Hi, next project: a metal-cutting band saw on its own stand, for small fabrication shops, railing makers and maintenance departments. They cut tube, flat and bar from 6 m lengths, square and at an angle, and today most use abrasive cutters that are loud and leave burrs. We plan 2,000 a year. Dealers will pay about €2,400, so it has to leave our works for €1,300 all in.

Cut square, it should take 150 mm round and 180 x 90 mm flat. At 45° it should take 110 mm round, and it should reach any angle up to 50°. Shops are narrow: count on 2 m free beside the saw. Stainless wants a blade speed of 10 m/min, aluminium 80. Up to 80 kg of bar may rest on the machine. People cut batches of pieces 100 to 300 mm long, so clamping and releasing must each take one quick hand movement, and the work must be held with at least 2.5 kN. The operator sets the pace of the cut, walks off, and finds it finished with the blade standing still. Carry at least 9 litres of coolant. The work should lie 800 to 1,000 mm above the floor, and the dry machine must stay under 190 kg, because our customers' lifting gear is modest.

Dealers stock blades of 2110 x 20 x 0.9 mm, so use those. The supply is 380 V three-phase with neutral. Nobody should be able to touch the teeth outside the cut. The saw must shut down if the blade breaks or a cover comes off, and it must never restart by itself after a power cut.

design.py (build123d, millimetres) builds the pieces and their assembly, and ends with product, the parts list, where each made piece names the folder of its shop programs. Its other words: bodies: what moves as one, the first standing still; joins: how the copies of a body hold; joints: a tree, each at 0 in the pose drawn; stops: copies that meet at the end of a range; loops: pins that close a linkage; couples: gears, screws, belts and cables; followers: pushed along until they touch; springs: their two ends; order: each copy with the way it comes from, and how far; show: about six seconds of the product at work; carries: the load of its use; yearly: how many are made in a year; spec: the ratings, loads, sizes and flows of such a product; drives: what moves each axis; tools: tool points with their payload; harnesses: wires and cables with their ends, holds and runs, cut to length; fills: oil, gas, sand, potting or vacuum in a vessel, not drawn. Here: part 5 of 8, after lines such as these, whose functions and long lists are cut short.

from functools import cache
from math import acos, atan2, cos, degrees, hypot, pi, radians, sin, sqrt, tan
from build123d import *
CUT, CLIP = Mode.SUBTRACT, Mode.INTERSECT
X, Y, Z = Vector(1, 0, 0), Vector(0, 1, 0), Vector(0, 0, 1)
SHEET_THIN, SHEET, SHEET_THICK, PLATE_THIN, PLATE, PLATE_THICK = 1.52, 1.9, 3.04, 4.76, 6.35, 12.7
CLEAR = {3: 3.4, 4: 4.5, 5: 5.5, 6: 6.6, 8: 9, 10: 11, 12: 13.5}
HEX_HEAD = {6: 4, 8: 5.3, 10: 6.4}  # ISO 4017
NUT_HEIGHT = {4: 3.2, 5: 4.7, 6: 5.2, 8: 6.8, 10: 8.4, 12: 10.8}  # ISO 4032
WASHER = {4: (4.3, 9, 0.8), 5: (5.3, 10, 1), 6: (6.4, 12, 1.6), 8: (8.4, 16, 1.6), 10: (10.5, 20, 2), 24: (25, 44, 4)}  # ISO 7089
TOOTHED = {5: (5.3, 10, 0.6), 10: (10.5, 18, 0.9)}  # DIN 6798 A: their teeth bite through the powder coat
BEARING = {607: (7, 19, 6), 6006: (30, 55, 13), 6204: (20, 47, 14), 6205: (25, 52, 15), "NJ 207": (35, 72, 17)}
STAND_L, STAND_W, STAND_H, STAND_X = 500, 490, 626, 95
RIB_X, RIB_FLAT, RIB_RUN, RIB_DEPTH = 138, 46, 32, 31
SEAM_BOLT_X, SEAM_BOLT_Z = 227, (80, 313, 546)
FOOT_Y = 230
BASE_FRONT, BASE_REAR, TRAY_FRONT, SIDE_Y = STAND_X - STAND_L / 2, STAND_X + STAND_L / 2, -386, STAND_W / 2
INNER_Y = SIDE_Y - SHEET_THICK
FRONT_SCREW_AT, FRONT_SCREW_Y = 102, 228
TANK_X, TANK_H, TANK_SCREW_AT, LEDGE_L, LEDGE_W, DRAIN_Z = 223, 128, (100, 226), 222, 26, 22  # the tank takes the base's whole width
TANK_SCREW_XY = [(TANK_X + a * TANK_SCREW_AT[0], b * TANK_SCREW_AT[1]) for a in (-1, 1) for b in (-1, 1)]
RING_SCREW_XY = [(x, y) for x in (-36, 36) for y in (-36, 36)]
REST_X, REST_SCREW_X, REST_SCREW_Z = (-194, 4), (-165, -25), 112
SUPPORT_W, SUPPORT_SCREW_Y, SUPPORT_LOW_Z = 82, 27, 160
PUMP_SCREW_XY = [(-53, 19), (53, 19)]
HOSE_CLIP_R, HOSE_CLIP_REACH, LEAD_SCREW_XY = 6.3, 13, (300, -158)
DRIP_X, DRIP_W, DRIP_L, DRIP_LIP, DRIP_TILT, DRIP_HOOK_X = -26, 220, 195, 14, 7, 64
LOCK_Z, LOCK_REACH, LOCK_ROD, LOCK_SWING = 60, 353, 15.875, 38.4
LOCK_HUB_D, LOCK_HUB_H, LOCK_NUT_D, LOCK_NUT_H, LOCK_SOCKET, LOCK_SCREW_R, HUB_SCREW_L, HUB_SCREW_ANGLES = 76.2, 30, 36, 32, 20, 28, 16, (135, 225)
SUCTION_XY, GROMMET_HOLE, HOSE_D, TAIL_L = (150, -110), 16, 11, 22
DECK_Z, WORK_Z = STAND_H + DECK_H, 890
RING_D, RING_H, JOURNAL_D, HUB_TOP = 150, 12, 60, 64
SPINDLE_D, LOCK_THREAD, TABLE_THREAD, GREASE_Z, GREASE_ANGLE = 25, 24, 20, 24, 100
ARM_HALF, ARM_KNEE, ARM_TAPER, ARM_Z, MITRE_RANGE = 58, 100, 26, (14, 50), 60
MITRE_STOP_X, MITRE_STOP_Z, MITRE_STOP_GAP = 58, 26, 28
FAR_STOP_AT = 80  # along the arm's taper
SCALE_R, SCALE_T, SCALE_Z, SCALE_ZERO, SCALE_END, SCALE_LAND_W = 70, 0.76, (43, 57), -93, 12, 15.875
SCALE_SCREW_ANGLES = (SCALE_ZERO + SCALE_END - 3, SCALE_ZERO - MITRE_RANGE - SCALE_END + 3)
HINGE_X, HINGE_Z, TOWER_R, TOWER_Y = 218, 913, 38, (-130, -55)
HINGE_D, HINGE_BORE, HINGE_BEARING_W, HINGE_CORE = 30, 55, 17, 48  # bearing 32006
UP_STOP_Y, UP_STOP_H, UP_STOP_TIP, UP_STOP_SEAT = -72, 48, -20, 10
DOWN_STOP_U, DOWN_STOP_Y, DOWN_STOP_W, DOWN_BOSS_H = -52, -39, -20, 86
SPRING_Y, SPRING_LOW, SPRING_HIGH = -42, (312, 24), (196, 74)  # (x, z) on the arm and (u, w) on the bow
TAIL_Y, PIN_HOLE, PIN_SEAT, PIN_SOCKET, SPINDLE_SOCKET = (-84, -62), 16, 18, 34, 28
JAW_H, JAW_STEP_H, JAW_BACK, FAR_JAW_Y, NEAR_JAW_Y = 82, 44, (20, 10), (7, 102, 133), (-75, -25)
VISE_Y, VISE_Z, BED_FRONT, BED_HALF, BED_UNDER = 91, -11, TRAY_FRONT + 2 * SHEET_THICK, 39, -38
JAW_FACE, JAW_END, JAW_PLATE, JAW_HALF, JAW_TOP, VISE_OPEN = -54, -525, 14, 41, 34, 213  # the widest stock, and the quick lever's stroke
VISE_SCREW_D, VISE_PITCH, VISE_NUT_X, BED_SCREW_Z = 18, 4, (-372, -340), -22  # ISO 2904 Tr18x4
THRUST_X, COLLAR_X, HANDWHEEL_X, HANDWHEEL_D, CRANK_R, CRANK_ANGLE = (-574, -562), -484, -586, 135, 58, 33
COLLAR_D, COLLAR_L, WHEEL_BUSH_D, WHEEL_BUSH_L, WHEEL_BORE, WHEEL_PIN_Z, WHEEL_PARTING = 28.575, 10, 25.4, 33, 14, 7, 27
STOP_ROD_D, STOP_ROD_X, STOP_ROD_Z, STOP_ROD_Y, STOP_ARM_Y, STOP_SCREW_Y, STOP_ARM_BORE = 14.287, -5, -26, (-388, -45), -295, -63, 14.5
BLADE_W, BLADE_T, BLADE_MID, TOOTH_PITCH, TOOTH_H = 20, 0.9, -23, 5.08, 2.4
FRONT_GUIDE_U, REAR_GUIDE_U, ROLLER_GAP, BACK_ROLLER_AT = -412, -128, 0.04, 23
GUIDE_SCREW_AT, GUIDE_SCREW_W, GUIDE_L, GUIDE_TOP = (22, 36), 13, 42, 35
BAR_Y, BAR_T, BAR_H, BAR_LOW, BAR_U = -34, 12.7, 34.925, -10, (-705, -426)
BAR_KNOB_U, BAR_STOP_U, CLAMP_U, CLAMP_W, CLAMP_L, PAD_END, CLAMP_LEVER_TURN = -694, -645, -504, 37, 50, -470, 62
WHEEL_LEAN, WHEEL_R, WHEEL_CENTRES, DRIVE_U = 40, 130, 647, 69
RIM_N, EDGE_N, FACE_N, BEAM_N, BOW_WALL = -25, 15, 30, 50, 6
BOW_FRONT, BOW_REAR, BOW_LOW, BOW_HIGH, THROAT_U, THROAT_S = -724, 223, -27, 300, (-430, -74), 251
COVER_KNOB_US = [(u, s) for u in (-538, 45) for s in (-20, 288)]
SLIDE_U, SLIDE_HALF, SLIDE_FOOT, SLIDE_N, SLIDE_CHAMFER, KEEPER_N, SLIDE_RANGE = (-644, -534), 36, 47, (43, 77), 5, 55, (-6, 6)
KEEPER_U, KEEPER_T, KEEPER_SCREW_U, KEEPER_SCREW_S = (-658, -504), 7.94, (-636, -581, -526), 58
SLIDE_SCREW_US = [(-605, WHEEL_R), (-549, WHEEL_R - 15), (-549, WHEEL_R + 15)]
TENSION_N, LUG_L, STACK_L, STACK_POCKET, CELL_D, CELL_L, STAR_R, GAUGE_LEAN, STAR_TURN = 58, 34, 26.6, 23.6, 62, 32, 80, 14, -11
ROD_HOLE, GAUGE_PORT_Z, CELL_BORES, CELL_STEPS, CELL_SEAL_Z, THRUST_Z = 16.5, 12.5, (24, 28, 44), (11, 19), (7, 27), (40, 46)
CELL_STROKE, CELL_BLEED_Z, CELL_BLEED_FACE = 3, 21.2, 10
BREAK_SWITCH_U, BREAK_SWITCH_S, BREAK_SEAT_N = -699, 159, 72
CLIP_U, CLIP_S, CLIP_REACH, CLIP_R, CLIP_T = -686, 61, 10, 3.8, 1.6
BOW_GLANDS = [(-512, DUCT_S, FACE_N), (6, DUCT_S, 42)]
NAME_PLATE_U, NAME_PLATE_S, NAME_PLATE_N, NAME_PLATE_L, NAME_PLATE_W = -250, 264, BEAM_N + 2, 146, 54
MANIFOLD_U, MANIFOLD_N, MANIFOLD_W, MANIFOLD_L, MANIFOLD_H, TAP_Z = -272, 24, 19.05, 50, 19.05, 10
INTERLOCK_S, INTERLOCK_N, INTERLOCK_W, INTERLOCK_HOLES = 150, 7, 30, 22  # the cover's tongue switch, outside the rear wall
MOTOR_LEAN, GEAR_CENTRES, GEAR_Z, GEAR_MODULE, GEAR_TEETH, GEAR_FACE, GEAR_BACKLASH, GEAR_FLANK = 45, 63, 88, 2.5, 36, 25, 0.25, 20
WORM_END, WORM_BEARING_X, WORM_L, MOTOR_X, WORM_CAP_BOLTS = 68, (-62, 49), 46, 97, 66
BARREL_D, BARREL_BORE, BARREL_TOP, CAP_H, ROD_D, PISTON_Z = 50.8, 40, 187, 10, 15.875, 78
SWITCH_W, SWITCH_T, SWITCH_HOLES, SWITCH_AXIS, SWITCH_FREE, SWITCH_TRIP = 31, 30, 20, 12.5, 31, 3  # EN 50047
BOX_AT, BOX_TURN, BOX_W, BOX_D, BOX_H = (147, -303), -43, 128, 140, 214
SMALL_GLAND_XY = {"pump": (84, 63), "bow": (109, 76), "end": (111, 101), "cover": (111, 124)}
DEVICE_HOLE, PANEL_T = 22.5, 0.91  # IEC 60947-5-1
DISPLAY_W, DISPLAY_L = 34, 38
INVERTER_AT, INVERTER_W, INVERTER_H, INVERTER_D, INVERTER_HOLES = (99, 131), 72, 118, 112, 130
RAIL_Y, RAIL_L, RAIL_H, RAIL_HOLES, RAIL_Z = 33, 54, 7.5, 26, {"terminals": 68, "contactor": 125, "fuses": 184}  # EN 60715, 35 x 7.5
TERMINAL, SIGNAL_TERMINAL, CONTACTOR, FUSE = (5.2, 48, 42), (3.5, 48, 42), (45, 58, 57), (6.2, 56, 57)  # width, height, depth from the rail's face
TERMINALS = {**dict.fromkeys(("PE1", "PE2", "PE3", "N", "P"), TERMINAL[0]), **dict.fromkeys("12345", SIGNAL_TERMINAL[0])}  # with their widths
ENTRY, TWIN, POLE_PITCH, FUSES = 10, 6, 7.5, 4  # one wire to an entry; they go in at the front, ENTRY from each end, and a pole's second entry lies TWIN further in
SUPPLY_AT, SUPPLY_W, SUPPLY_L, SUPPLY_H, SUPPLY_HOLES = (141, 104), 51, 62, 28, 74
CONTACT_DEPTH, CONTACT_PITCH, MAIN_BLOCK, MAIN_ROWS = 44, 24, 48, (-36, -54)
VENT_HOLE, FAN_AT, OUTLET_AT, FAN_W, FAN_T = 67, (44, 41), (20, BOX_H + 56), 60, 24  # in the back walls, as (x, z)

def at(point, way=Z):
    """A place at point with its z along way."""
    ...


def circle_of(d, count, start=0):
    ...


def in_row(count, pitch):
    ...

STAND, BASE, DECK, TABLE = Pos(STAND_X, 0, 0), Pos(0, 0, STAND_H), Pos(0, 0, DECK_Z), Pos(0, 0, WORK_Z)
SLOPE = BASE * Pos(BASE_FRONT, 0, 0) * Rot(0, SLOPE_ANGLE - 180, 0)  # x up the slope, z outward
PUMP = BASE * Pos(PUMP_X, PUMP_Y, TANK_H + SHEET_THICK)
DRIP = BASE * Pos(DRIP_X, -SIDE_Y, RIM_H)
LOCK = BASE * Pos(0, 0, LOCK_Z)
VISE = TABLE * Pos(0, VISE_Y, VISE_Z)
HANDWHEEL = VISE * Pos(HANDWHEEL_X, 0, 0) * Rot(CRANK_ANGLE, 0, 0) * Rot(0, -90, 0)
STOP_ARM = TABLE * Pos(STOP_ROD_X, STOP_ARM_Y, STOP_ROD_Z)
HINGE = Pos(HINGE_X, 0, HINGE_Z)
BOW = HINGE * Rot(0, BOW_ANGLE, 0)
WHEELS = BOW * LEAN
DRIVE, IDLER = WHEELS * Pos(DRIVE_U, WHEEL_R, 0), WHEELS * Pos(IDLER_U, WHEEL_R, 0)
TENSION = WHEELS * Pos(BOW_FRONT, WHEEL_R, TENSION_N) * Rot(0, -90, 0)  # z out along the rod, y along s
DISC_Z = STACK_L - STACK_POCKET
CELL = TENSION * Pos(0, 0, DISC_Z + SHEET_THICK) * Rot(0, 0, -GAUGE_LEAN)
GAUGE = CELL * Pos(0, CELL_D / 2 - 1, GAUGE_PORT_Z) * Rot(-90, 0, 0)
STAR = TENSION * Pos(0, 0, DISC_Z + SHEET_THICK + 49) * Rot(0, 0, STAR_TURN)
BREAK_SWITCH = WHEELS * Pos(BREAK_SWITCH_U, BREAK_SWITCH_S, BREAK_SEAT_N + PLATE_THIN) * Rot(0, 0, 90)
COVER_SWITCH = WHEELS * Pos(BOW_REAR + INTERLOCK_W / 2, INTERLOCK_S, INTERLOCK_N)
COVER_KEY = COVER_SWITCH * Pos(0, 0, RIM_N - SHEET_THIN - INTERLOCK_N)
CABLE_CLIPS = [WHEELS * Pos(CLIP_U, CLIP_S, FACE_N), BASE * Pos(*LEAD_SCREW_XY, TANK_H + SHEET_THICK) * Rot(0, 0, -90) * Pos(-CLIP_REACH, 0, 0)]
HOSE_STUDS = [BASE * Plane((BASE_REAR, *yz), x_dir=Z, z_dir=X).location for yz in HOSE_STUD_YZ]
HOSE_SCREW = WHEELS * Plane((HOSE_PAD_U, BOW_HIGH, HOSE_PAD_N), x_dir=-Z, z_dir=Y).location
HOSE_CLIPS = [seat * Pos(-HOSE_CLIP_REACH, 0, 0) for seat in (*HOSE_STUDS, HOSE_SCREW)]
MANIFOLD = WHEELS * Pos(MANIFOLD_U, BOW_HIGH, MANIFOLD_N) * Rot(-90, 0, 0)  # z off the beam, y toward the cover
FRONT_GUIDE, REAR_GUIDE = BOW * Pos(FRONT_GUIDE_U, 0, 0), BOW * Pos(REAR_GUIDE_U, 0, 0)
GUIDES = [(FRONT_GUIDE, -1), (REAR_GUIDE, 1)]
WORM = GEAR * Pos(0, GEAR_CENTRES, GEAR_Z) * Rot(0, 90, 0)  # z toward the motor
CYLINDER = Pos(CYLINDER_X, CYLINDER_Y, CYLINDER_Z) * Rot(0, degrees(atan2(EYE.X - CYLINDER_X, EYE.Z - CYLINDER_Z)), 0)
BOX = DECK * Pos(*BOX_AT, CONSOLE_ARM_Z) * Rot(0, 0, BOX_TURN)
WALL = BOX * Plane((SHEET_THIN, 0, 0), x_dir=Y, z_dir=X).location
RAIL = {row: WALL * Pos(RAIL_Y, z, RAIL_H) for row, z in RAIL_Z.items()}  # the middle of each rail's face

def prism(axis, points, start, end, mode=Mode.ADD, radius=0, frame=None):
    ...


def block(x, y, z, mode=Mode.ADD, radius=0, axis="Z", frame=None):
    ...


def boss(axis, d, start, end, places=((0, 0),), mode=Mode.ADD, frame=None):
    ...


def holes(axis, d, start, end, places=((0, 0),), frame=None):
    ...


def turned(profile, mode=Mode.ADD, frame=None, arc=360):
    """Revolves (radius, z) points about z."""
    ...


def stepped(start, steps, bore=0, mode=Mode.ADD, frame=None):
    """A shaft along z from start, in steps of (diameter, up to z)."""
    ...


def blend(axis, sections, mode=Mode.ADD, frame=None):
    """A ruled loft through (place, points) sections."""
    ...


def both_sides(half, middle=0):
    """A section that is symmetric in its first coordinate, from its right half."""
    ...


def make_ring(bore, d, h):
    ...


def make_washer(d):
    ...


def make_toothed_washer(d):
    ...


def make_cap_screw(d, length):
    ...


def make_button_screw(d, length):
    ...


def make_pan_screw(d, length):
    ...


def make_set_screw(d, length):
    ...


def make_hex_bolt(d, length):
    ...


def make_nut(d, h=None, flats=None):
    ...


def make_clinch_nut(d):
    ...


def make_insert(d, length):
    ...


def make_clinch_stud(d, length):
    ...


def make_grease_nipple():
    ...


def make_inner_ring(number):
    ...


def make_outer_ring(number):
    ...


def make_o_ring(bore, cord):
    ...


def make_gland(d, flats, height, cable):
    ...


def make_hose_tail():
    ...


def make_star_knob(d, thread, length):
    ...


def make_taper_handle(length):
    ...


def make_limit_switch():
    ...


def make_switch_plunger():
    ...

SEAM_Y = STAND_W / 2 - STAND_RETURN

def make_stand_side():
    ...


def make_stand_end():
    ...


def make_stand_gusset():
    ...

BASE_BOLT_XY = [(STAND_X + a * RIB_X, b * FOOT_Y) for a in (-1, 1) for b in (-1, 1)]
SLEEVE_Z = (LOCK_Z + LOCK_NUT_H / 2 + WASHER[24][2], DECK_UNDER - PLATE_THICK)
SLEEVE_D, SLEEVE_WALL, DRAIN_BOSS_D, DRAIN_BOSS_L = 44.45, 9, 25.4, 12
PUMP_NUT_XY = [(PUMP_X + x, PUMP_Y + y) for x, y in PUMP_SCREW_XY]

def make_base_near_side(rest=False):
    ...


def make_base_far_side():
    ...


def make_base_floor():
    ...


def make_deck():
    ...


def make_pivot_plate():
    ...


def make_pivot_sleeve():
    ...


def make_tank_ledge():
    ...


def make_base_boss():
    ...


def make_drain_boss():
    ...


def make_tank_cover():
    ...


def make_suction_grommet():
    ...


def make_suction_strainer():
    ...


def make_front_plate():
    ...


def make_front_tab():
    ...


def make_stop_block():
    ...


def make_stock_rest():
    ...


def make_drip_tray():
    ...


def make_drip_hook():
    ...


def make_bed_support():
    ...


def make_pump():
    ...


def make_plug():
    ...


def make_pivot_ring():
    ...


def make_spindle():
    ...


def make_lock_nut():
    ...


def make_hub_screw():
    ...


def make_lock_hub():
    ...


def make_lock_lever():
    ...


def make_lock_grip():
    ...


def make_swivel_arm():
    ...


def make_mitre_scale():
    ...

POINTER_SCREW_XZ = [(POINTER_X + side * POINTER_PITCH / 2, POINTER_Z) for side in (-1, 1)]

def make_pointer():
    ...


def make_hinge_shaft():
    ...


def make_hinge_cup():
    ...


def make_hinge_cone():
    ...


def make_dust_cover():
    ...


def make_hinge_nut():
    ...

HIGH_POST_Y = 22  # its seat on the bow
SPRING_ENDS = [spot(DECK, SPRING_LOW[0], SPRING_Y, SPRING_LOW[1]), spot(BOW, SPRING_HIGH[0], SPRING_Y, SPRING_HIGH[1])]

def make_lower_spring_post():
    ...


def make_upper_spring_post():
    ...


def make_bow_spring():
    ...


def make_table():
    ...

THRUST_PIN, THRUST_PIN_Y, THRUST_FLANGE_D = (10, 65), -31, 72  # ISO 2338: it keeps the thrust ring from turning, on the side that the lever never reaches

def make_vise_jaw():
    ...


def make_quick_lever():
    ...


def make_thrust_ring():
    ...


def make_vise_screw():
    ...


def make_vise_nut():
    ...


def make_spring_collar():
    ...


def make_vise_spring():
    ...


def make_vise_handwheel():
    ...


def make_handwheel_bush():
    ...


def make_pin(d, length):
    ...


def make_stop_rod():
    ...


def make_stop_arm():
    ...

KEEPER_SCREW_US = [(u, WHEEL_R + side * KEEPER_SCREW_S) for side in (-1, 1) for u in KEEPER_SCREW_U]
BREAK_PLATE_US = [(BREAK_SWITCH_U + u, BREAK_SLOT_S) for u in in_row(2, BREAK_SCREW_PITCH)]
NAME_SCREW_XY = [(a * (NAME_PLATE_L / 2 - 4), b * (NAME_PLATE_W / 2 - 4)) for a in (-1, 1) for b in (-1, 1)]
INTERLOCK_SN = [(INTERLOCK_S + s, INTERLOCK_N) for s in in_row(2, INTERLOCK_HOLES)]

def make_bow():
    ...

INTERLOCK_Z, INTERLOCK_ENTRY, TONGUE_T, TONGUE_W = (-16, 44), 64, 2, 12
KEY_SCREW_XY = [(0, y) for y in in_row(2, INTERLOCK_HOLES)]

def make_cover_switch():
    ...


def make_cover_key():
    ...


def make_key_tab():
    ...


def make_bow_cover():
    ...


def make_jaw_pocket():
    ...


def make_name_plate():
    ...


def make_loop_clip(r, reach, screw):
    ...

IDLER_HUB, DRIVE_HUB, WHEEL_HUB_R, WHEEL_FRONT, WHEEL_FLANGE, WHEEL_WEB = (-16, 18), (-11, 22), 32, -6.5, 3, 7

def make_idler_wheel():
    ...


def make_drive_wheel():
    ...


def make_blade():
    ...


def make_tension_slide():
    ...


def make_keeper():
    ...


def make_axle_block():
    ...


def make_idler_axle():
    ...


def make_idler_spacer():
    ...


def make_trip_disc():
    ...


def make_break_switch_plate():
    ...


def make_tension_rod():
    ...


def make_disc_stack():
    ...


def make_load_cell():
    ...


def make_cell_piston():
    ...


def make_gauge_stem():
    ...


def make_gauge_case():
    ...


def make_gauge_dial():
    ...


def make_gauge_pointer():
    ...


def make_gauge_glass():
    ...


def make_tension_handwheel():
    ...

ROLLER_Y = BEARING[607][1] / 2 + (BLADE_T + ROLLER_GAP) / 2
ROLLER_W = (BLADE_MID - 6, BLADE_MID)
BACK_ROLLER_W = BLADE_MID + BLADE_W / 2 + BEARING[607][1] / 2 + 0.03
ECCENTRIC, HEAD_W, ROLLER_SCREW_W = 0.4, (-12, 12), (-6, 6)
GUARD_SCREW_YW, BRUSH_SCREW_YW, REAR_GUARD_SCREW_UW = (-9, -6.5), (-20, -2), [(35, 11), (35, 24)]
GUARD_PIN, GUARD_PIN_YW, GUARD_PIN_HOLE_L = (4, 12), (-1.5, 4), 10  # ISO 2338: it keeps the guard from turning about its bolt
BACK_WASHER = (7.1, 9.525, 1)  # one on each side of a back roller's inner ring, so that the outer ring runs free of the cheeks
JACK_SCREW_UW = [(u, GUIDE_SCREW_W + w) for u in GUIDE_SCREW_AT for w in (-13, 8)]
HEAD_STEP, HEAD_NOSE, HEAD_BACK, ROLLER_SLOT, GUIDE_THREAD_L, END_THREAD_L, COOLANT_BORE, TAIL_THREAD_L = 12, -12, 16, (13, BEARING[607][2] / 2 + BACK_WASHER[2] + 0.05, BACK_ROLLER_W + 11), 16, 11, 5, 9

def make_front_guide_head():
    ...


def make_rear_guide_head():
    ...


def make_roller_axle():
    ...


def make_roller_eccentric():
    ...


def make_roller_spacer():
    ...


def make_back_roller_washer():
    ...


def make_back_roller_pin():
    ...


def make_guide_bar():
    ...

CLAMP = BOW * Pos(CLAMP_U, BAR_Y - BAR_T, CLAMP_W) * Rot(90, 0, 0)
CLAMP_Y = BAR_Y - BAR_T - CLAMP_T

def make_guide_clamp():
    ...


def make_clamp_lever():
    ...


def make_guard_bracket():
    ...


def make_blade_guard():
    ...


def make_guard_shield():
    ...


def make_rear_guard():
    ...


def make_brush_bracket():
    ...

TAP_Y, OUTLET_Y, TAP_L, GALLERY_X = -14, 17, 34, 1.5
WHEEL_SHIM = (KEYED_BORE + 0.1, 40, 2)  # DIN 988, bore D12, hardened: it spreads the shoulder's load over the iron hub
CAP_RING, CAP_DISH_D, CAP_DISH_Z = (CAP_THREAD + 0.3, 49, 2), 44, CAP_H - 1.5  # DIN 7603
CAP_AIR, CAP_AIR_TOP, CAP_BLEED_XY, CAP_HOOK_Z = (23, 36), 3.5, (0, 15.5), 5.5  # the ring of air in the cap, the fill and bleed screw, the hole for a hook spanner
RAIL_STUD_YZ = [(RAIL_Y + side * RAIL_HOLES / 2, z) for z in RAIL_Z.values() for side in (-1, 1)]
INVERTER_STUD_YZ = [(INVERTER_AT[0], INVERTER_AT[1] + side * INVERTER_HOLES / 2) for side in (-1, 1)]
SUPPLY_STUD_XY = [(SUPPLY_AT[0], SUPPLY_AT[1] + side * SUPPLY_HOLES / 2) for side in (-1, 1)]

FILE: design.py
def device_barrel():
    """The M22 barrel of a panel device, with the groove that its contact block snaps into; the panel's face is z = 0."""
    turned([(0, -24), (10.3, -24), (11, -22), (11, -21), (10.4, -21), (10.4, -18), (11, -18), (11, 0), (0, 0)])


def barrel_socket():
    stepped(-24, [(22.1, -21), (21, -18), (22.1, -16)], mode=CUT)


@cache
def make_contact_block():
    with BuildPart() as contacts:
        block((-14, 14), (-17, 17), (-26, -16), radius=4)
        block((-5, 5), (-15.5, 15.5), (-CONTACT_DEPTH, -26))
        barrel_socket()
        holes("Z", 3, -CONTACT_DEPTH, 8 - CONTACT_DEPTH, [(0, y) for y in in_row(2, CONTACT_PITCH)])
    return contacts.part


def make_main_contacts():
    half = MAIN_BLOCK / 2
    with BuildPart() as contacts:
        block((-half, half), (-half, half), (MAIN_ROWS[1] - 8, -16), radius=4)
        barrel_socket()
        holes("X", 4, half - 8, half, [(y, z) for y in in_row(4, POLE_PITCH) for z in MAIN_ROWS])
    return contacts.part


def make_potentiometer():
    with BuildPart() as body:
        add(make_device_body(2))
        block((-7, 7), (-7, 7), (-CONTACT_DEPTH, -24))
        holes("Z", 2, -CONTACT_DEPTH, 6 - CONTACT_DEPTH, [(x, 0) for x in in_row(4, 3.5)])
    return body.part


@cache
def make_device_body(height=13):
    with BuildPart() as body:
        turned([(0, 0), (14.5, 0), (14.5, 0.4 * height), (14, 0.45 * height), (14, height, 0.1 * height), (0, height)])
        device_barrel()
        stepped(-12, [(12.1, max(height - 9, 1)), (23.1, height)], mode=CUT)
    return body.part


def make_button_cap():
    with BuildPart() as cap:
        turned([(0, -8), (6, -8), (6, 8), (11.5, 8), (11.5, 14, 1.5), (0, 14)])
    return cap.part


def make_mushroom():
    with BuildPart() as cap:
        turned([(0, -8), (6, -8), (6, 9), (11.5, 9), (11.5, 18), (20, 18), (20, 25, 4), (0, 28)])
    return cap.part


def make_selector_knob():
    with BuildPart() as knob:
        stepped(-12, [(12, 4), (23, 15)])
        block((-3.5, 3.5), (-13, 13), (14, 28), radius=2, frame=Rot(0, 0, 45))
    return knob.part


def make_speed_knob():
    with BuildPart() as knob:
        turned([(0, -12), (6, -12), (6, 2.5), (14, 2.5), (14, 5), (10.5, 7), (9.5, 23, 1.5), (0, 23)])
        holes("Z", 4, 8, 23, circle_of(22, 8))
    return knob.part


def make_main_switch():
    with BuildPart() as switch:
        block((-32, 32), (-32, 32), (0, 8), radius=3)
        stepped(8, [(63, 24)], 55)  # collar for padlocks
        device_barrel()
        holes("Z", 12.1, -12, 8)
        for angle in (-55, 65, 185):
            block((24, 34), (-4, 4), (12, 21), CUT, frame=Rot(0, 0, angle))
    return switch.part


def make_main_switch_knob():
    with BuildPart() as knob:
        stepped(-12, [(12, 8), (54.6, 19)])
        blend("Z", [(19, [(-7, -26, 2), (7, -26, 2), (7, 26, 2), (-7, 26, 2)]), (35, [(-4.5, -23, 2), (4.5, -23, 2), (4.5, 21, 2), (-4.5, 21, 2)])])
    return knob.part


def make_display():
    x, y = DISPLAY_W / 2, DISPLAY_L / 2
    grip = -PANEL_T - SHEET_THIN
    with BuildPart() as display:
        block((-x - 2.5, x + 2.5), (-y - 2.5, y + 2.5), (0, 1.5), radius=1)
        prism("Y", both_sides([(x - 0.1, -24), (x - 0.1, grip - 5), (x + 0.5, grip), (x - 0.1, grip), (x - 0.1, 0)]), 0.1 - y, y - 0.1)
        block((2 - x, x - 2), (2 - y, y - 2), (0.7, 1.5), CUT)
        holes("Z", 2, -24, -18, [(0, k) for k in in_row(4, 3.5)])
    return display.part


# ---- Electrics in the control box
INVERTER_PORTS = {"mains": (-16, 1, 98, 4, POLE_PITCH), "motor": (-4, -1, 98, 6, POLE_PITCH), "run": (-20, 1, 76, 3, 5), "relay": (-20, 1, 56, 2, 7),
                  "speed": (4, 1, 62, 4, 3.5), "display": (20, 1, 90, 4, 3.5)}  # x, top or bottom, depth, poles, pitch; motor, speed and display each have an earthed pole for the screen
SUPPLY_PORTS = dict(zip(("+", "fan +", "fan -", "-", "L", "N"), in_row(6, 8)))
INVERTER_FOOT, SUPPLY_FOOT, RAIL_T, LUG_T = 2, 1, 1, 0.8


def make_inverter():
    x, y, feet = INVERTER_W / 2, INVERTER_H / 2, INVERTER_HOLES / 2
    with BuildPart() as inverter:
        block((-x, x), (-feet - 6, feet + 6), (0, INVERTER_FOOT), radius=3)
        holes("Z", CLEAR[4], 0, INVERTER_FOOT, [(0, -feet), (0, feet)])
        block((-x, x), (-y, y), (0, INVERTER_D - 2))
        with Locations((0, 0, 21)), GridLocations(8, 0, 8, 1):
            Box(5, INVERTER_H, 32, mode=CUT)  # air ways between the fins
        block((-28, 28), (-5, 50), (INVERTER_D - 2, INVERTER_D), radius=3)  # keypad
        block((-20, 20), (28, 44), (INVERTER_D - 0.6, INVERTER_D), CUT)
        holes("Z", 9, INVERTER_D - 0.6, INVERTER_D, [(k, row) for k in in_row(3, 16) for row in (4, 17)])
        for middle, end, depth, poles, pitch in INVERTER_PORTS.values():
            holes("Y", pitch / 2, end * (y - 8), end * y, [(middle + k, depth) for k in in_row(poles, pitch)])
    return inverter.part


@cache
def make_rail():
    with BuildPart() as rail:  # its face on z = 0
        prism("X", both_sides([(13.5, -RAIL_H), (13.5, -RAIL_T), (17.5, -RAIL_T), (17.5, 0), (12.5, 0), (12.5, RAIL_T - RAIL_H)]), -RAIL_L / 2, RAIL_L / 2)
        holes("Z", CLEAR[4], -RAIL_H, 0, [(x, 0) for x in in_row(2, RAIL_HOLES)])
    return rail.part


def entry(height, row):
    """Where a row of entries lies on a rail device: 1 upper, -1 lower, 2 and -2 their twins."""
    return row / abs(row) * (height / 2 - ENTRY - (abs(row) - 1) * TWIN)


def rail_case(width, height, depth, poles=1, rows=(1, -1)):
    """A case that snaps over the rail's lips, with rows of push-in terminals in its front."""
    block((-width / 2, width / 2), (-height / 2, height / 2), (-4, depth), radius=2, axis="X")
    prism("X", both_sides([(18, -4), (17, -RAIL_T), (17.5, -RAIL_T), (17.5, 0)]), -width, width, CUT)
    if poles:
        holes("Z", min(3.4, width - 0.7), depth - 8, depth, [(x, entry(height, row)) for x in in_row(poles, POLE_PITCH) for row in rows])


@cache
def make_terminal(size=TERMINAL, rows=(1, -1)):
    with BuildPart() as terminal:
        rail_case(*size, rows=rows)
    return terminal.part


@cache
def make_end_clamp():
    with BuildPart() as clamp:
        rail_case(5, 46, 28, 0)
    return clamp.part


@cache
def make_fuse_terminal():
    with BuildPart() as terminal:
        rail_case(*FUSE)
        block((-2.8, 2.8), (-12, 12), (FUSE[2] - 2, FUSE[2] + 3), radius=1, axis="X")  # swing-out carrier
    return terminal.part


def make_contactor():
    with BuildPart() as contactor:
        rail_case(*CONTACTOR, 6, (1, 2, -2, -1))
        block((-8, 8), (-4, 4), (CONTACTOR[2] - 1.5, CONTACTOR[2]), CUT)
    return contactor.part


def make_power_supply():
    x, y, feet = SUPPLY_W / 2, SUPPLY_L / 2, SUPPLY_HOLES / 2
    with BuildPart() as supply:
        block((-x, x), (-y, y), (0, SUPPLY_H), radius=1)
        block((-8, 8), (-feet - 5, feet + 5), (0, SUPPLY_FOOT), radius=3)
        holes("Z", CLEAR[4], 0, SUPPLY_FOOT, [(0, -feet), (0, feet)])
        holes("X", 3, -x, 8 - x, [(y, SUPPLY_H - ENTRY) for y in SUPPLY_PORTS.values()])
    return supply.part


def make_air_filter():
    half, grip = VENT_HOLE / 2 - 0.1, -SHEET_THIN
    with BuildPart() as grille:  # snaps into the wall, whose face is z = 0; the mat lies behind its louvres
        block((-40, 40), (-40, 40), (0, 7), radius=3)
        prism("Y", both_sides([(half, grip - 3), (half + 0.6, grip), (half, grip), (half, 0)]), -half, half)
        with Locations((0, 0, 7)), GridLocations(0, 8, 1, 8):
            Box(FAN_W, 3.5, 12, rotation=(-35, 0, 0), mode=CUT)
        holes("Z", FAN_W - 3, grip - 3, 0)
    return grille.part


def make_filter_fan():
    half = FAN_W / 2
    with BuildPart() as fan:
        block((-half, half), (-half, half), (-FAN_T, -2), radius=4)
        holes("Z", FAN_W - 3, -FAN_T, 0)
        boss("Z", 28, -FAN_T, -6)
        with Locations((0, 0, 1 - FAN_T)), PolarLocations(0, 2, 45, 180):
            Box(FAN_W, 3, 2)
        add(make_air_filter())
    return fan.part


# ---- Places that several copies share
MITRE_STOPS = [DECK * Pos(MITRE_STOP_X, -ARM_HALF - MITRE_STOP_GAP, 0) * Rot(0, 0, 180),
               DECK * Rot(0, 0, MITRE_RANGE) * Pos(ARM_KNEE, ARM_HALF, 0) * Rot(0, 0, -ARM_TAPER) * Pos(FAR_STOP_AT, MITRE_STOP_GAP, 0)]
SUPPORT_SEATS = [at((x, VISE_Y + side * SUPPORT_SCREW_Y, z), -X) for x, z in ((TRAY_FRONT, STAND_H + SUPPORT_LOW_Z), (TRAY_FRONT + SHEET_THICK, WORK_Z + BED_SCREW_Z)) for side in (-1, 1)]
HINGE_BEARINGS = [HINGE * at((0, y - side * (HINGE_BEARING_W + 2), 0), side * Y) for y, side in zip(TOWER_Y, (-1, 1))]
IDLER_BEARINGS = [IDLER * Pos(0, 0, n) for n in (IDLER_HUB[0], IDLER_HUB[1] - BEARING[6204][2])]
ROLLERS = [guide * Pos(0, y, 0) for guide, _ in GUIDES for y in (-ROLLER_Y, ROLLER_Y)]
ROLLER_TOPS = [place * Pos(k % 2 * ECCENTRIC, 0, HEAD_W[1]) for k, place in enumerate(ROLLERS)]
BACK_ROLLERS = [guide * at((side * BACK_ROLLER_AT, -BEARING[607][2] / 2, BACK_ROLLER_W), Y) for guide, side in GUIDES]

GUARD_SEAT = FRONT_GUIDE * at((-GUIDE_L - PLATE, *GUARD_SCREW_YW), -X)
TAP = MANIFOLD * Plane((MANIFOLD_W / 2, TAP_Y, TAP_Z), x_dir=Z, z_dir=X).location
OUTLETS = [MANIFOLD * at((side * MANIFOLD_W / 2, OUTLET_Y, TAP_Z), side * X) for side in (-1, 1)]
STUD_SEATS = [*[(WALL * Pos(*yz), RAIL_T) for yz in RAIL_STUD_YZ], *[(WALL * Pos(*yz), INVERTER_FOOT) for yz in INVERTER_STUD_YZ],
              *[(BOX * Pos(*xy, BOX_H + SHEET_THIN), SUPPLY_FOOT) for xy in SUPPLY_STUD_XY]]  # with the thickness that each nut clamps
TERMINAL_ROW = list(TERMINALS.values())
TERMINAL_Y = {name: RAIL_Y + (sum(TERMINAL_ROW[:k]) - sum(TERMINAL_ROW[k + 1:])) / 2 for k, name in enumerate(TERMINALS)}
TERMINAL_AT = [RAIL["terminals"] * Pos(y - RAIL_Y, 0, 0) for y in TERMINAL_Y.values()]
FUSE_AT = [RAIL["fuses"] * Pos(x, 0, 0) for x in in_row(FUSES, FUSE[0])]
END_CLAMPS = [RAIL[row] * Pos(x, 0, 0) for row, width in (("terminals", sum(TERMINAL_ROW)), ("fuses", FUSES * FUSE[0])) for x in in_row(2, width + 5)]
SMALL_GLAND = {name: BOX * at((*xy, 0), -Z) for name, xy in SMALL_GLAND_XY.items()}
GREASE = DECK * Rot(0, 0, GREASE_ANGLE) * at((RING_D / 2, 0, GREASE_Z), X)
BLEEDS = [CYLINDER * Pos(*CAP_BLEED_XY, BARREL_TOP + CAP_DISH_Z), CELL * at((1 - CELL_D / 2, 0, CELL_BLEED_Z), -X)]
WORM_ENDS = [WORM * Rot(0, turn, 0) * Pos(0, 0, WORM_END) for turn in (180, 0)]


def placed(piece, places):
    return [place * piece for place in places]


if __name__ == "__main__":
    assembly = Compound(children=[
        # Stand
        *placed(make_stand_side(), [STAND * Rot(0, 0, a) for a in (0, 180)]),  # Stand side
        *placed(make_stand_end(), [STAND * Rot(0, 0, a) for a in (0, 180)]),  # Stand end
        *placed(make_stand_gusset(), [STAND * Rot(0, 0, a) * Pos(x, -FOOT_Y, z) for a in (0, 180) for x in (-RIB_X, RIB_X) for z in (0, STAND_H - SHEET_THICK)]),  # Stand gusset
        *placed(make_hex_bolt(8, 16), [STAND * at((x, side * (SEAM_Y - SHEET_THIN), z), -side * Y) for side in (-1, 1) for x in (-SEAM_BOLT_X, SEAM_BOLT_X) for z in SEAM_BOLT_Z]),  # Stand bolt
        *placed(make_nut(8), [STAND * at((x, side * (SEAM_Y + SHEET_THIN), z), side * Y) for side in (-1, 1) for x in (-SEAM_BOLT_X, SEAM_BOLT_X) for z in SEAM_BOLT_Z]),  # Stand nut
        # Base
        BASE * make_base_floor(),  # Base floor-1
        BASE * Pos(0, -SIDE_Y, 0) * make_base_near_side(),  # Base near side-1
        BASE * Pos(0, INNER_Y, 0) * make_base_far_side(),  # Base far side-1
        BASE * make_deck(),  # Deck-1
        BASE * Pos(0, 0, SLEEVE_Z[1]) * make_pivot_plate(),  # Pivot plate-1
        BASE * Pos(0, 0, SLEEVE_Z[0]) * make_pivot_sleeve(),  # Pivot sleeve-1
        *placed(make_tank_ledge(), [BASE * Pos(TANK_X, 0, TANK_H) * Rot(0, 0, a) for a in (180, 0)]),  # Tank ledge
        *placed(make_front_tab(), [SLOPE * Pos(FRONT_SCREW_AT, side * FRONT_SCREW_Y, -SHEET) for side in (-1, 1)]),  # Front tab
        *placed(make_stop_block(), MITRE_STOPS),  # Stop block
        *placed(make_hex_bolt(10, 40), [place * at((0, HEX_HEAD[10] - MITRE_STOP_GAP, MITRE_STOP_Z), -Y) for place in MITRE_STOPS]),  # Mitre stop bolt
        *placed(make_nut(10, 5), [place * at((0, 0, MITRE_STOP_Z), -Y) for place in MITRE_STOPS]),  # Mitre stop nut
        *placed(make_base_boss(), [BASE * Pos(x, y, SHEET_THICK) for x, y in BASE_BOLT_XY]),  # Base boss
        *placed(make_toothed_washer(10), [BASE * at((x, y, -SHEET_THICK), -Z) for x, y in BASE_BOLT_XY]),  # Base washer
        *placed(make_cap_screw(10, 20), [BASE * at((x, y, -SHEET_THICK - TOOTHED[10][2]), -Z) for x, y in BASE_BOLT_XY]),  # Base bolt
        BASE * at((BASE_REAR, 0, DRAIN_Z), X) * make_drain_boss(),  # Drain boss-1
        BASE * at((BASE_REAR + DRAIN_BOSS_L, 0, DRAIN_Z), X) * make_plug(),  # Drain plug-1
        SLOPE * make_front_plate(),  # Front plate-1
        *placed(make_cap_screw(8, 12), [SLOPE * Pos(FRONT_SCREW_AT, side * FRONT_SCREW_Y, WASHER[8][2]) for side in (-1, 1)]),  # Front screw
        *placed(make_washer(8), [SLOPE * Pos(FRONT_SCREW_AT, side * FRONT_SCREW_Y, 0) for side in (-1, 1)]),  # Front washer
        BASE * Pos(0, 0, TANK_H) * make_tank_cover(),  # Tank cover-1
        *placed(make_toothed_washer(5), [BASE * Pos(x, y, TANK_H + SHEET_THICK) for x, y in TANK_SCREW_XY]),  # Tank washer
        *placed(make_button_screw(5, 8), [BASE * Pos(x, y, TANK_H + SHEET_THICK + TOOTHED[5][2]) for x, y in TANK_SCREW_XY]),  # Tank screw
        PUMP * make_pump(),  # Coolant pump-1
        *placed(make_button_screw(5, 12), [PUMP * Pos(x, y, 5) for x, y in PUMP_SCREW_XY]),  # Pump screw
        *placed(make_clinch_nut(5), [BASE * at((x, y, TANK_H), -Z) for x, y in PUMP_NUT_XY]),  # Pump nut
        *placed(make_loop_clip(HOSE_CLIP_R, HOSE_CLIP_REACH, 5), HOSE_CLIPS),  # Hose clip
        HOSE_SCREW * Pos(0, 0, CLIP_T) * make_button_screw(5, 8),  # Hose clip screw-1
        *placed(make_clinch_stud(5, 12), [seat * Pos(0, 0, -SHEET_THICK) for seat in HOSE_STUDS]),  # Hose clip stud
        *placed(make_nut(5), [seat * Pos(0, 0, CLIP_T) for seat in HOSE_STUDS]),  # Hose clip nut
        BASE * at((*LEAD_SCREW_XY, TANK_H), -Z) * make_clinch_nut(4),  # Clip nut-1
        BASE * Pos(*SUCTION_XY, TANK_H) * make_suction_grommet(),  # Suction grommet-1
        BASE * Pos(*SUCTION_XY, SHEET_THICK) * make_suction_strainer(),  # Suction strainer-1
        BASE * Pos(0, SIDE_Y, 0) * make_stock_rest(),  # Stock rest-1
        *placed(make_hex_bolt(8, 16), [BASE * at((x, SIDE_Y + SHEET_THICK, REST_SCREW_Z), Y) for x in REST_SCREW_X]),  # Rest bolt
        *placed(make_nut(8), [BASE * at((x, INNER_Y, REST_SCREW_Z), -Y) for x in REST_SCREW_X]),  # Rest nut
        DRIP * Pos(0, 0, 3) * Rot(-DRIP_TILT, 0, 0) * make_drip_tray(),  # Drip tray-1
        *placed(make_drip_hook(), [DRIP * Pos(side * DRIP_HOOK_X, 0, 0) for side in (-1, 1)]),  # Drip hook
        # Swivel
        DECK * make_pivot_ring(),  # Pivot ring-1
        *placed(make_cap_screw(6, 20), [DECK * Pos(x, y, RING_H - 7) for x, y in RING_SCREW_XY]),  # Ring screw
        DECK * make_spindle(),  # Spindle-1
        LOCK * Pos(0, 0, LOCK_NUT_H / 2) * make_washer(24),  # Lock washer-1
        LOCK * make_lock_nut(),  # Lock nut-1
        LOCK * make_lock_hub(),  # Lock hub-1
        *placed(make_hub_screw(), [LOCK * Rot(0, 0, angle) * at((LOCK_NUT_D / 2 + HUB_SCREW_L - 0.03, 0, 0), X) for angle in HUB_SCREW_ANGLES]),  # Hub screw
        LOCK * make_lock_lever(),  # Lock lever-1
        LOCK * at((-LOCK_SCREW_R, 0, 0.5 - LOCK_ROD / 2 - 8), -Z) * make_set_screw(6, 8),  # Lock screw-1
        LOCK * at((104 - LOCK_REACH, 0, 0), -X) * make_lock_grip(),  # Lock grip-1
        DECK * make_swivel_arm(),  # Swivel arm-1
        GREASE * make_grease_nipple(),  # Grease nipple-1
        DECK * make_mitre_scale(),  # Mitre scale-1
        *placed(make_pan_screw(4, 8), [DECK * Rot(0, 0, a) * at((SCALE_R + SCALE_T, 0, sum(SCALE_Z) / 2), X) for a in SCALE_SCREW_ANGLES]),  # Scale screw
        *placed(make_hinge_cup(), HINGE_BEARINGS),  # Hinge bearing cup
        *placed(make_hinge_cone(), HINGE_BEARINGS),  # Hinge bearing cone
        HINGE * at((UP_STOP_TIP + 40, UP_STOP_Y, UP_STOP_H), X) * make_hex_bolt(10, 40),  # Upper stop bolt-1
        HINGE * at((UP_STOP_SEAT, UP_STOP_Y, UP_STOP_H), X) * make_nut(10, 5),  # Upper stop nut-1
        HINGE * Pos(DOWN_STOP_U, DOWN_STOP_Y, DOWN_STOP_W - HEX_HEAD[10]) * make_hex_bolt(10, 50),  # Depth stop bolt-1
        DECK * Pos(HINGE_X + DOWN_STOP_U, DOWN_STOP_Y, DOWN_BOSS_H) * make_nut(10),  # Depth stop nut-1
        DECK * at((SPRING_LOW[0], TAIL_Y[1], SPRING_LOW[1]), Y) * make_lower_spring_post(),  # Lower spring post-1
        # Table and vise
        TABLE * make_table(),  # Table-1
        TABLE * Pos(0, NEAR_JAW_Y[0], 0) * make_pointer(),  # Pointer-1
        *placed(make_pan_screw(4, 8), [TABLE * at((x, NEAR_JAW_Y[0] - SHEET_THIN, z), -Y) for x, z in POINTER_SCREW_XZ]),  # Pointer screw
        BASE * Pos(TRAY_FRONT + SHEET_THICK, VISE_Y, 0) * make_bed_support(),  # Bed support-1
        *placed(make_cap_screw(8, 20), [place * Pos(0, 0, WASHER[8][2]) for place in SUPPORT_SEATS]),  # Support screw
        *placed(make_washer(8), SUPPORT_SEATS),  # Support washer
        *placed(make_nut(8), [BASE * at((BED_FRONT, VISE_Y + side * SUPPORT_SCREW_Y, SUPPORT_LOW_Z), X) for side in (-1, 1)]),  # Support nut
        VISE * make_vise_nut(),  # Vise nut-1
        VISE * make_vise_jaw(),  # Vise jaw-1
        VISE * at((JAW_END + JAW_PLATE - THRUST_PIN[1], THRUST_PIN_Y, 0), X) * make_pin(*THRUST_PIN),  # Thrust pin-1
        VISE * make_thrust_ring(),  # Thrust ring-1
        VISE * make_quick_lever(),  # Quick lever-1
        VISE * make_vise_screw(),  # Vise screw-1
        VISE * Pos(COLLAR_X, 0, 0) * make_spring_collar(),  # Spring collar-1
        VISE * Pos(COLLAR_X + COLLAR_L / 2, 0, -14) * make_pin(4, 28),  # Collar pin-1
        VISE * at((JAW_END + JAW_PLATE, 0, 0), X) * make_vise_spring(),  # Vise spring-1
        HANDWHEEL * make_vise_handwheel(),  # Vise handwheel-1
        HANDWHEEL * make_handwheel_bush(),  # Handwheel bush-1
        HANDWHEEL * Pos(CRANK_R, 0, 55) * make_insert(8, 12),  # Crank insert-1
        HANDWHEEL * at((-12, 0, WHEEL_PIN_Z), X) * make_pin(5, 24),  # Handwheel pin-1
        HANDWHEEL * Pos(CRANK_R, 0, 55 + NUT_HEIGHT[8]) * make_taper_handle(66),  # Crank handle-1
        HANDWHEEL * Pos(CRANK_R, 0, 55 + NUT_HEIGHT[8] + 56) * make_cap_screw(8, 75),  # Crank screw-1
        HANDWHEEL * Pos(CRANK_R, 0, 55) * make_nut(8),  # Crank nut-1
        TABLE * Pos(STOP_ROD_X, 0, STOP_ROD_Z) * make_stop_rod(),  # Stop rod-1
        TABLE * Pos(STOP_ROD_X, NEAR_JAW_Y[0] + 12, STOP_ROD_Z + STOP_ROD_D / 2 + 16) * make_set_screw(6, 16),  # Stop rod screw-1
        STOP_ARM * make_stop_arm(),  # Stop arm-1
        STOP_ARM * at((STOP_ROD_D / 2 + 22, 0, 0), X) * make_star_knob(40, 8, 22),  # Stop knob-1
        # Bow
        WHEELS * make_bow(),  # Bow-1
        BOW * at((0, 0, 0), -Y) * make_hinge_shaft(),  # Hinge shaft-1
        *placed(make_dust_cover(), [place * Pos(0, 0, HINGE_BEARING_W) for place in HINGE_BEARINGS]),  # Dust cover
        HINGE * at((0, TOWER_Y[0] - 2, 0), -Y) * make_hinge_nut(),  # Hinge nut-1
        BOW * at((SPRING_HIGH[0], HIGH_POST_Y, SPRING_HIGH[1]), -Y) * make_upper_spring_post(),  # Upper spring post-1
        Plane(SPRING_ENDS[0], x_dir=Y.cross(SPRING_ENDS[1] - SPRING_ENDS[0]), z_dir=SPRING_ENDS[1] - SPRING_ENDS[0]).location * make_bow_spring(),  # Bow spring-1
        WHEELS * Pos(0, 0, RIM_N) * make_bow_cover(),  # Bow cover-1
        WHEELS * make_jaw_pocket(),  # Jaw pocket-1
        *placed(make_star_knob(32, 6, 12), [WHEELS * at((u, s, RIM_N - SHEET_THIN), -Z) for u, s in COVER_KNOB_US]),  # Cover knob
        WHEELS * Pos(NAME_PLATE_U, NAME_PLATE_S, NAME_PLATE_N) * make_name_plate(),  # Name plate-1
        *placed(make_button_screw(3, 6), [WHEELS * Pos(NAME_PLATE_U + x, NAME_PLATE_S + y, NAME_PLATE_N + SHEET_THIN) for x, y in NAME_SCREW_XY]),  # Name plate screw
        *placed(make_gland(16, 19, 24, 6.5), [WHEELS * Pos(*place) for place in BOW_GLANDS]),  # Bow gland
        *placed(make_loop_clip(CLIP_R, CLIP_REACH, 4), CABLE_CLIPS),  # Cable clip
        *placed(make_button_screw(4, 8), [clip * Pos(CLIP_REACH, 0, CLIP_T) for clip in CABLE_CLIPS]),  # Clip screw
        COVER_SWITCH * make_cover_switch(),  # Cover switch-1
        *placed(make_cap_screw(4, 40), [WHEELS * at((BOW_REAR + INTERLOCK_W, s, n), X) for s, n in INTERLOCK_SN]),  # Cover switch screw
        COVER_KEY * make_key_tab(),  # Key tab-1
        COVER_KEY * make_cover_key(),  # Cover key-1
        *placed(make_button_screw(4, 6), [COVER_KEY * Pos(x, y, TONGUE_T) for x, y in KEY_SCREW_XY]),  # Cover key screw
        # Wheels and blade
        WHEELS * make_blade(),  # Blade-1
        DRIVE * Rot(0, 0, MOTOR_LEAN) * make_drive_wheel(),  # Drive wheel-1
        DRIVE * Pos(0, 0, DRIVE_HUB[1]) * make_ring(*WHEEL_SHIM),  # Wheel support washer-1
        DRIVE * at((0, 0, DRIVE_HUB[0]), -Z) * make_ring(10.5, 40, 3),  # Wheel washer-1
        DRIVE * at((0, 0, DRIVE_HUB[0] - 3), -Z) * make_ring(10.7, 16.6, 2.5),  # Wheel lock washer-1
        DRIVE * at((0, 0, DRIVE_HUB[0] - 5.5), -Z) * make_hex_bolt(10, 25),  # Wheel bolt-1
        IDLER * make_idler_wheel(),  # Idler wheel-1
        *placed(make_outer_ring(6204), IDLER_BEARINGS),  # Idler bearing outer
        *placed(make_inner_ring(6204), IDLER_BEARINGS),  # Idler bearing inner
        IDLER * Pos(0, 0, IDLER_HUB[0] + BEARING[6204][2]) * make_idler_spacer(),  # Idler spacer-1
        IDLER * make_idler_axle(),  # Idler axle-1
        IDLER * at((0, 0, IDLER_HUB[0]), -Z) * make_ring(8.4, 24, 2),  # Idler washer-1
        IDLER * at((0, 0, IDLER_HUB[0] - 2), -Z) * make_hex_bolt(8, 16),  # Idler bolt-1
        # Tensioner
        WHEELS * make_tension_slide(),  # Tension slide-1
        WHEELS * make_axle_block(),  # Axle block-1
        *placed(make_cap_screw(10, 50), [WHEELS * Pos(u, s, SLIDE_N[1] + WASHER[10][2]) for u, s in SLIDE_SCREW_US]),  # Tracking screw
        *placed(make_washer(10), [WHEELS * Pos(u, s, SLIDE_N[1]) for u, s in SLIDE_SCREW_US]),  # Tracking washer
        *placed(make_keeper(), [WHEELS * Pos(KEEPER_SCREW_U[1], WHEEL_R - KEEPER_SCREW_S, KEEPER_N), WHEELS * Pos(KEEPER_SCREW_U[1], WHEEL_R + KEEPER_SCREW_S, KEEPER_N + KEEPER_T) * Rot(180, 0, 0)]),  # Keeper
        *placed(make_cap_screw(8, 20), [WHEELS * Pos(u, s, KEEPER_N + KEEPER_T) for u, s in KEEPER_SCREW_US]),  # Keeper screw
        TENSION * make_tension_rod(),  # Tension rod-1
        WHEELS * at((SLIDE_U[0], WHEEL_R, TENSION_N), -X) * make_nut(16, 8),  # Tension lock nut-1
        TENSION * Pos(0, 0, -STACK_POCKET) * make_disc_stack(),  # Disc spring stack-1
        TENSION * Pos(0, 0, DISC_Z) * make_trip_disc(),  # Trip disc-1
        CELL * make_load_cell(),  # Load cell-1
        CELL * make_cell_piston(),  # Cell piston-1
        CELL * Pos(0, 0, CELL_SEAL_Z[1]) * make_o_ring(40, 2),  # Cell outer seal-1
        CELL * Pos(0, 0, CELL_SEAL_Z[0]) * make_o_ring(20, 2),  # Cell inner seal-1
        CELL * Pos(0, 0, THRUST_Z[0]) * make_ring(18, 30, 6),  # Thrust bearing seat-1
        CELL * Pos(0, 0, THRUST_Z[1]) * make_ring(17, 29.8, 3),  # Thrust bearing race-1
        STAR * make_tension_handwheel(),  # Tension handwheel-1
        GAUGE * make_gauge_stem(),  # Gauge stem-1
        GAUGE * make_gauge_case(),  # Gauge case-1
        GAUGE * make_gauge_dial(),  # Gauge dial-1
        GAUGE * make_gauge_pointer(),  # Gauge pointer-1
        GAUGE * make_gauge_glass(),  # Gauge glass-1
        BREAK_SWITCH * make_limit_switch(),  # Break switch-1
        BREAK_SWITCH * Pos(0, -SWITCH_TRIP, 0) * make_switch_plunger(),  # Break switch plunger-1
        *placed(make_washer(4), [BREAK_SWITCH * Pos(x, 0, SWITCH_T) for x in in_row(2, SWITCH_HOLES)]),  # Break switch washer
        *placed(make_cap_screw(4, 35), [BREAK_SWITCH * Pos(x, 0, SWITCH_T + WASHER[4][2]) for x in in_row(2, SWITCH_HOLES)]),  # Break switch screw
        WHEELS * make_break_switch_plate(),  # Break switch plate-1
        *placed(make_washer(5), [WHEELS * Pos(u, s, BREAK_SEAT_N + PLATE_THIN) for u, s in BREAK_PLATE_US]),  # Break plate washer
        *placed(make_cap_screw(5, 16), [WHEELS * Pos(u, s, BREAK_SEAT_N + PLATE_THIN + WASHER[5][2]) for u, s in BREAK_PLATE_US]),  # Break plate screw
        # Blade guides
        FRONT_GUIDE * make_front_guide_head(),  # Front guide head-1
        REAR_GUIDE * make_rear_guide_head(),  # Rear guide head-1
        *placed(make_cap_screw(6, 25), [guide * at((side * u, BAR_Y - BAR_T, GUIDE_SCREW_W), -Y) for guide, side in GUIDES for u in GUIDE_SCREW_AT]),  # Guide screw
        *placed(make_roller_axle(), ROLLERS[::2]),  # Roller axle
        *placed(make_roller_eccentric(), ROLLERS[1::2]),  # Roller eccentric
        *placed(make_roller_spacer(), [place * Pos(0, 0, BLADE_MID + BEARING[607][2]) for place in ROLLERS]),  # Roller spacer
        *placed(make_washer(6), ROLLER_TOPS),  # Roller washer
        *placed(make_nut(6), [place * Pos(0, 0, WASHER[6][2]) for place in ROLLER_TOPS]),  # Roller nut
        *placed(make_set_screw(4, 8), [guide * at((ECCENTRIC - side * 11, ROLLER_Y, w), -side * X) for guide, side in GUIDES for w in ROLLER_SCREW_W]),  # Roller set screw
        *placed(make_inner_ring(607), [place * Pos(0, 0, w) for place in ROLLERS for w in ROLLER_W]),  # Side roller inner

        *placed(make_outer_ring(607), [place * Pos(0, 0, w) for place in ROLLERS for w in ROLLER_W]),  # Side roller outer
        *placed(make_inner_ring(607), BACK_ROLLERS),  # Back roller inner
        *placed(make_outer_ring(607), BACK_ROLLERS),  # Back roller outer
        *placed(make_back_roller_washer(), [place * Pos(0, 0, z) for place in BACK_ROLLERS for z in (-BACK_WASHER[2], BEARING[607][2])]),  # Back roller washer
        *placed(make_back_roller_pin(), [place * Pos(0, 0, -13) for place in BACK_ROLLERS]),  # Back roller pin
        *placed(make_hose_tail(), [guide * Pos(side * BACK_ROLLER_AT, 0, GUIDE_TOP) for guide, side in GUIDES]),  # Guide hose tail
        BOW * make_guide_bar(),  # Guide bar-1
        *placed(make_set_screw(4, 12), [FRONT_GUIDE * at((-u, BAR_Y - 12, w), -Y) for u, w in JACK_SCREW_UW]),  # Guide jack screw
        BOW * at((BAR_KNOB_U, BAR_Y - BAR_T, BAR_LOW + BAR_H / 2), -Y) * make_taper_handle(66),  # Bar handle-1
        BOW * at((BAR_KNOB_U, BAR_Y - BAR_T - 56, BAR_LOW + BAR_H / 2), -Y) * make_cap_screw(8, 65),  # Bar handle screw-1
        BOW * at((BAR_STOP_U, BAR_Y - BAR_T, BAR_LOW + BAR_H / 2), -Y) * make_cap_screw(6, 10),  # Bar stop screw-1
        CLAMP * make_guide_clamp(),  # Guide clamp-1
        BOW * at((CLAMP_U, CLAMP_Y, CLAMP_W), -Y) * make_washer(10),  # Clamp washer-1
        BOW * Pos(CLAMP_U, CLAMP_Y - WASHER[10][2], CLAMP_W) * Rot(90, 0, CLAMP_LEVER_TURN) * make_clamp_lever(),  # Clamp lever-1
        FRONT_GUIDE * at((GUARD_PIN[1] / 2 - GUIDE_L, *GUARD_PIN_YW), -X) * make_pin(*GUARD_PIN),  # Guard pin-1
        WHEELS * make_guard_bracket(),  # Guard bracket-1
        WHEELS * make_blade_guard(),  # Blade guard-1
        WHEELS * make_guard_shield(),  # Guard shield-1
        BOW * make_rear_guard(),  # Rear guard-1
        *placed(make_cap_screw(6, 10), [REAR_GUIDE * at((u, HEAD_BACK + SHEET_THIN, w), Y) for u, w in REAR_GUARD_SCREW_UW]),  # Guard screw
        GUARD_SEAT * make_washer(6),  # Guard washer-1
        GUARD_SEAT * Pos(0, 0, WASHER[6][2]) * make_hex_bolt(6, 16),  # Guard bolt-1
        BOW * make_brush_bracket(),  # Brush bracket-1
